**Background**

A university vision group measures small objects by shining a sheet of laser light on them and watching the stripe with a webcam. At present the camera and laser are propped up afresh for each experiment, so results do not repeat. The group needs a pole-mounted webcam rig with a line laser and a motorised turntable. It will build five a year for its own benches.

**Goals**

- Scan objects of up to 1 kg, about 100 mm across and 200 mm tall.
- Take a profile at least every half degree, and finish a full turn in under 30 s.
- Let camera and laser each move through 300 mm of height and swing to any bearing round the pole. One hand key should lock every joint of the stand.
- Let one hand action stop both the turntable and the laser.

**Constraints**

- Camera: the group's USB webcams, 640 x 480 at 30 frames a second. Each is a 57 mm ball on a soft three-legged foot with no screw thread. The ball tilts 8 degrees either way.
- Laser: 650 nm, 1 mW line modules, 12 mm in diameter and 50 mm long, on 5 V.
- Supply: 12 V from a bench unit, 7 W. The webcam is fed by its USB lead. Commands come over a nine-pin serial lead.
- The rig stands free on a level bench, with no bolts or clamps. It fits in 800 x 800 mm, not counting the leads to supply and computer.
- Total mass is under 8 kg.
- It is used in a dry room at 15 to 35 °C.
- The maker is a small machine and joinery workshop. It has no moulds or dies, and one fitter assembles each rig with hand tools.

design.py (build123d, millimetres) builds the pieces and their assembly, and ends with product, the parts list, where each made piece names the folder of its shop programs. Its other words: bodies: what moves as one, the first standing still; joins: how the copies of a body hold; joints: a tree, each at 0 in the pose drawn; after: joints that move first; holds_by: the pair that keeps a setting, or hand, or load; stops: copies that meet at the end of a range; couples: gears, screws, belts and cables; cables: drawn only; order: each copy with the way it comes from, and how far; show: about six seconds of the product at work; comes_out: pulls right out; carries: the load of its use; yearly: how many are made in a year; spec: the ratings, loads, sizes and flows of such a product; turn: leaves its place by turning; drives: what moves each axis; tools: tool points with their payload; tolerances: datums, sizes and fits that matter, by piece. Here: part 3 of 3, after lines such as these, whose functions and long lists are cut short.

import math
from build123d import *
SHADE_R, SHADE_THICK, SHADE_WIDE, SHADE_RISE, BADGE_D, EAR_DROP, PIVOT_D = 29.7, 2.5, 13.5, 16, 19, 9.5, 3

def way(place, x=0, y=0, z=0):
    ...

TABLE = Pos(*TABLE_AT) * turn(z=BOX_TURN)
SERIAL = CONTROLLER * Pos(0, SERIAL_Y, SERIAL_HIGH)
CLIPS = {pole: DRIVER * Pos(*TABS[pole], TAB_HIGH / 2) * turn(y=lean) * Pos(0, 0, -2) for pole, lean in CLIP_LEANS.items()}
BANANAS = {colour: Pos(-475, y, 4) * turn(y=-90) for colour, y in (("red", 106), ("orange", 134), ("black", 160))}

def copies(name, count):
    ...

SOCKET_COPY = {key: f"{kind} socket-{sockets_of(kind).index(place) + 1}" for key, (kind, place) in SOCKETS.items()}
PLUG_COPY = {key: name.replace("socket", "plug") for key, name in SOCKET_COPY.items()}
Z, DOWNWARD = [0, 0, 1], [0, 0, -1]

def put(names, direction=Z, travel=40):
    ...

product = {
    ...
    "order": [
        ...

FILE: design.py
        # The stack is built on the spindle, which stands on its flange; each bearing is pressed by its inner ring, and the housing slips over them last
        {"group": "drive", "steps": [
            {"put": ["Spindle-1"]}, *[put(names, DOWNWARD, 60) for names in ("Drive plate-1", "Wave spring-1", ["Outer ring-2", "Inner ring-2"], "Inner sleeve-1", ["Outer ring-1", "Inner ring-1"],
                                                                           "End washer-1", "End screw-1", "Bearing housing-1", copies("Housing screw", 4), "@motor")],
            put(copies("Motor screw", 4)), put("Motor plug-1", way(TABLE, y=-1)), put(copies("Spacer", 4)), put("Box lid-1"), put(copies("Hanger screw", 4)),
            put("Gear wheel-1"), put("Platter-1"), put(copies("Platter screw", 3))]},
        {"group": "box", "steps": [
            {"put": ["Box floor-1"]}, put("Cable clamp-1"), put("Box side-1", way(TABLE, x=-1)), put("Box side-2", way(TABLE, x=1)), put("Box front-1", way(TABLE, y=-1)), put("Box front-2", way(TABLE, y=1)),
            put(copies("Cleat", 2)), put("Grommet-1", way(TABLE, x=-1))]},
        put("@box"), put("@drive", Z, 70), put(copies("Lid screw", 4), Z, 50), put("Mat-1"),
        {"group": "controller", "steps": [
            {"put": ["Controller board-1"]}, put(["Buzzer-1", "Serial socket-1", *[name for (board, _), name in SOCKET_COPY.items() if board == "controller"]]), put(copies("Rubber foot", 4), DOWNWARD)]},
        put("@controller"),
        {"group": "regulator", "steps": [{"put": ["Heat sink-1"]}, put("Regulator-1", [1, 0, 0]), put("Regulator screw-1", [1, 0, 0])]},
        {"group": "driver", "steps": [
            {"put": ["Driver board-1"]}, put(["Stop switch-1", *copies("Supply tab", 2), *[name for (board, _), name in SOCKET_COPY.items() if board == "driver"]]), put("@regulator"),
            put(copies("Pillar", 4), DOWNWARD), put(copies("Pillar screw", 4))]},
        put("@driver"), put(list(PLUG_COPY.values())), put("Terminal strip-1"),
        put(["Serial shell-1", "Serial hood-1", "Hood screw-1"], way(SERIAL, x=-1), 10), put(["Serial shell-2", "Serial hood-2", "Hood screw-2"]),
        put(["Red clip jaws-1", "Red clip grip-1", "Red clip screw-1"], way(CLIPS["plus"], z=1)), put(["Black clip jaws-1", "Black clip grip-1", "Black clip screw-1"], way(CLIPS["minus"], z=1), 15),
        put(["USB plug-1", "Probe clip-1", "Lead coupler-1", *[f"{colour.title()} banana plug-1" for colour in BANANAS]]),
        put(["Jar-1", "Jar lid-1"]),
    ],
    "show": [
        {"move": {"laser collar.slide": 30, "laser collar.turn": 12, "laser bracket": -50}, "seconds": 0.8},
        {"move": {"camera collar.slide": -30, "camera collar.turn": -15, "camera.turn": 15}, "seconds": 0.8},
        {"move": {"laser collar.slide": 0, "laser collar.turn": 0, "laser bracket": 0, "camera collar.slide": 0, "camera collar.turn": 0, "camera.turn": 0}, "seconds": 1},
        {"light": True, "seconds": 0.3},
        {"move": {"table": 360}, "seconds": 4, "steady": True},
        {"move": {"shade": 180 - SHADE_RISE}, "seconds": 0.6},
    ],
    "spec": {"grams": 7400, "volts": 12, "watts": 7},
}
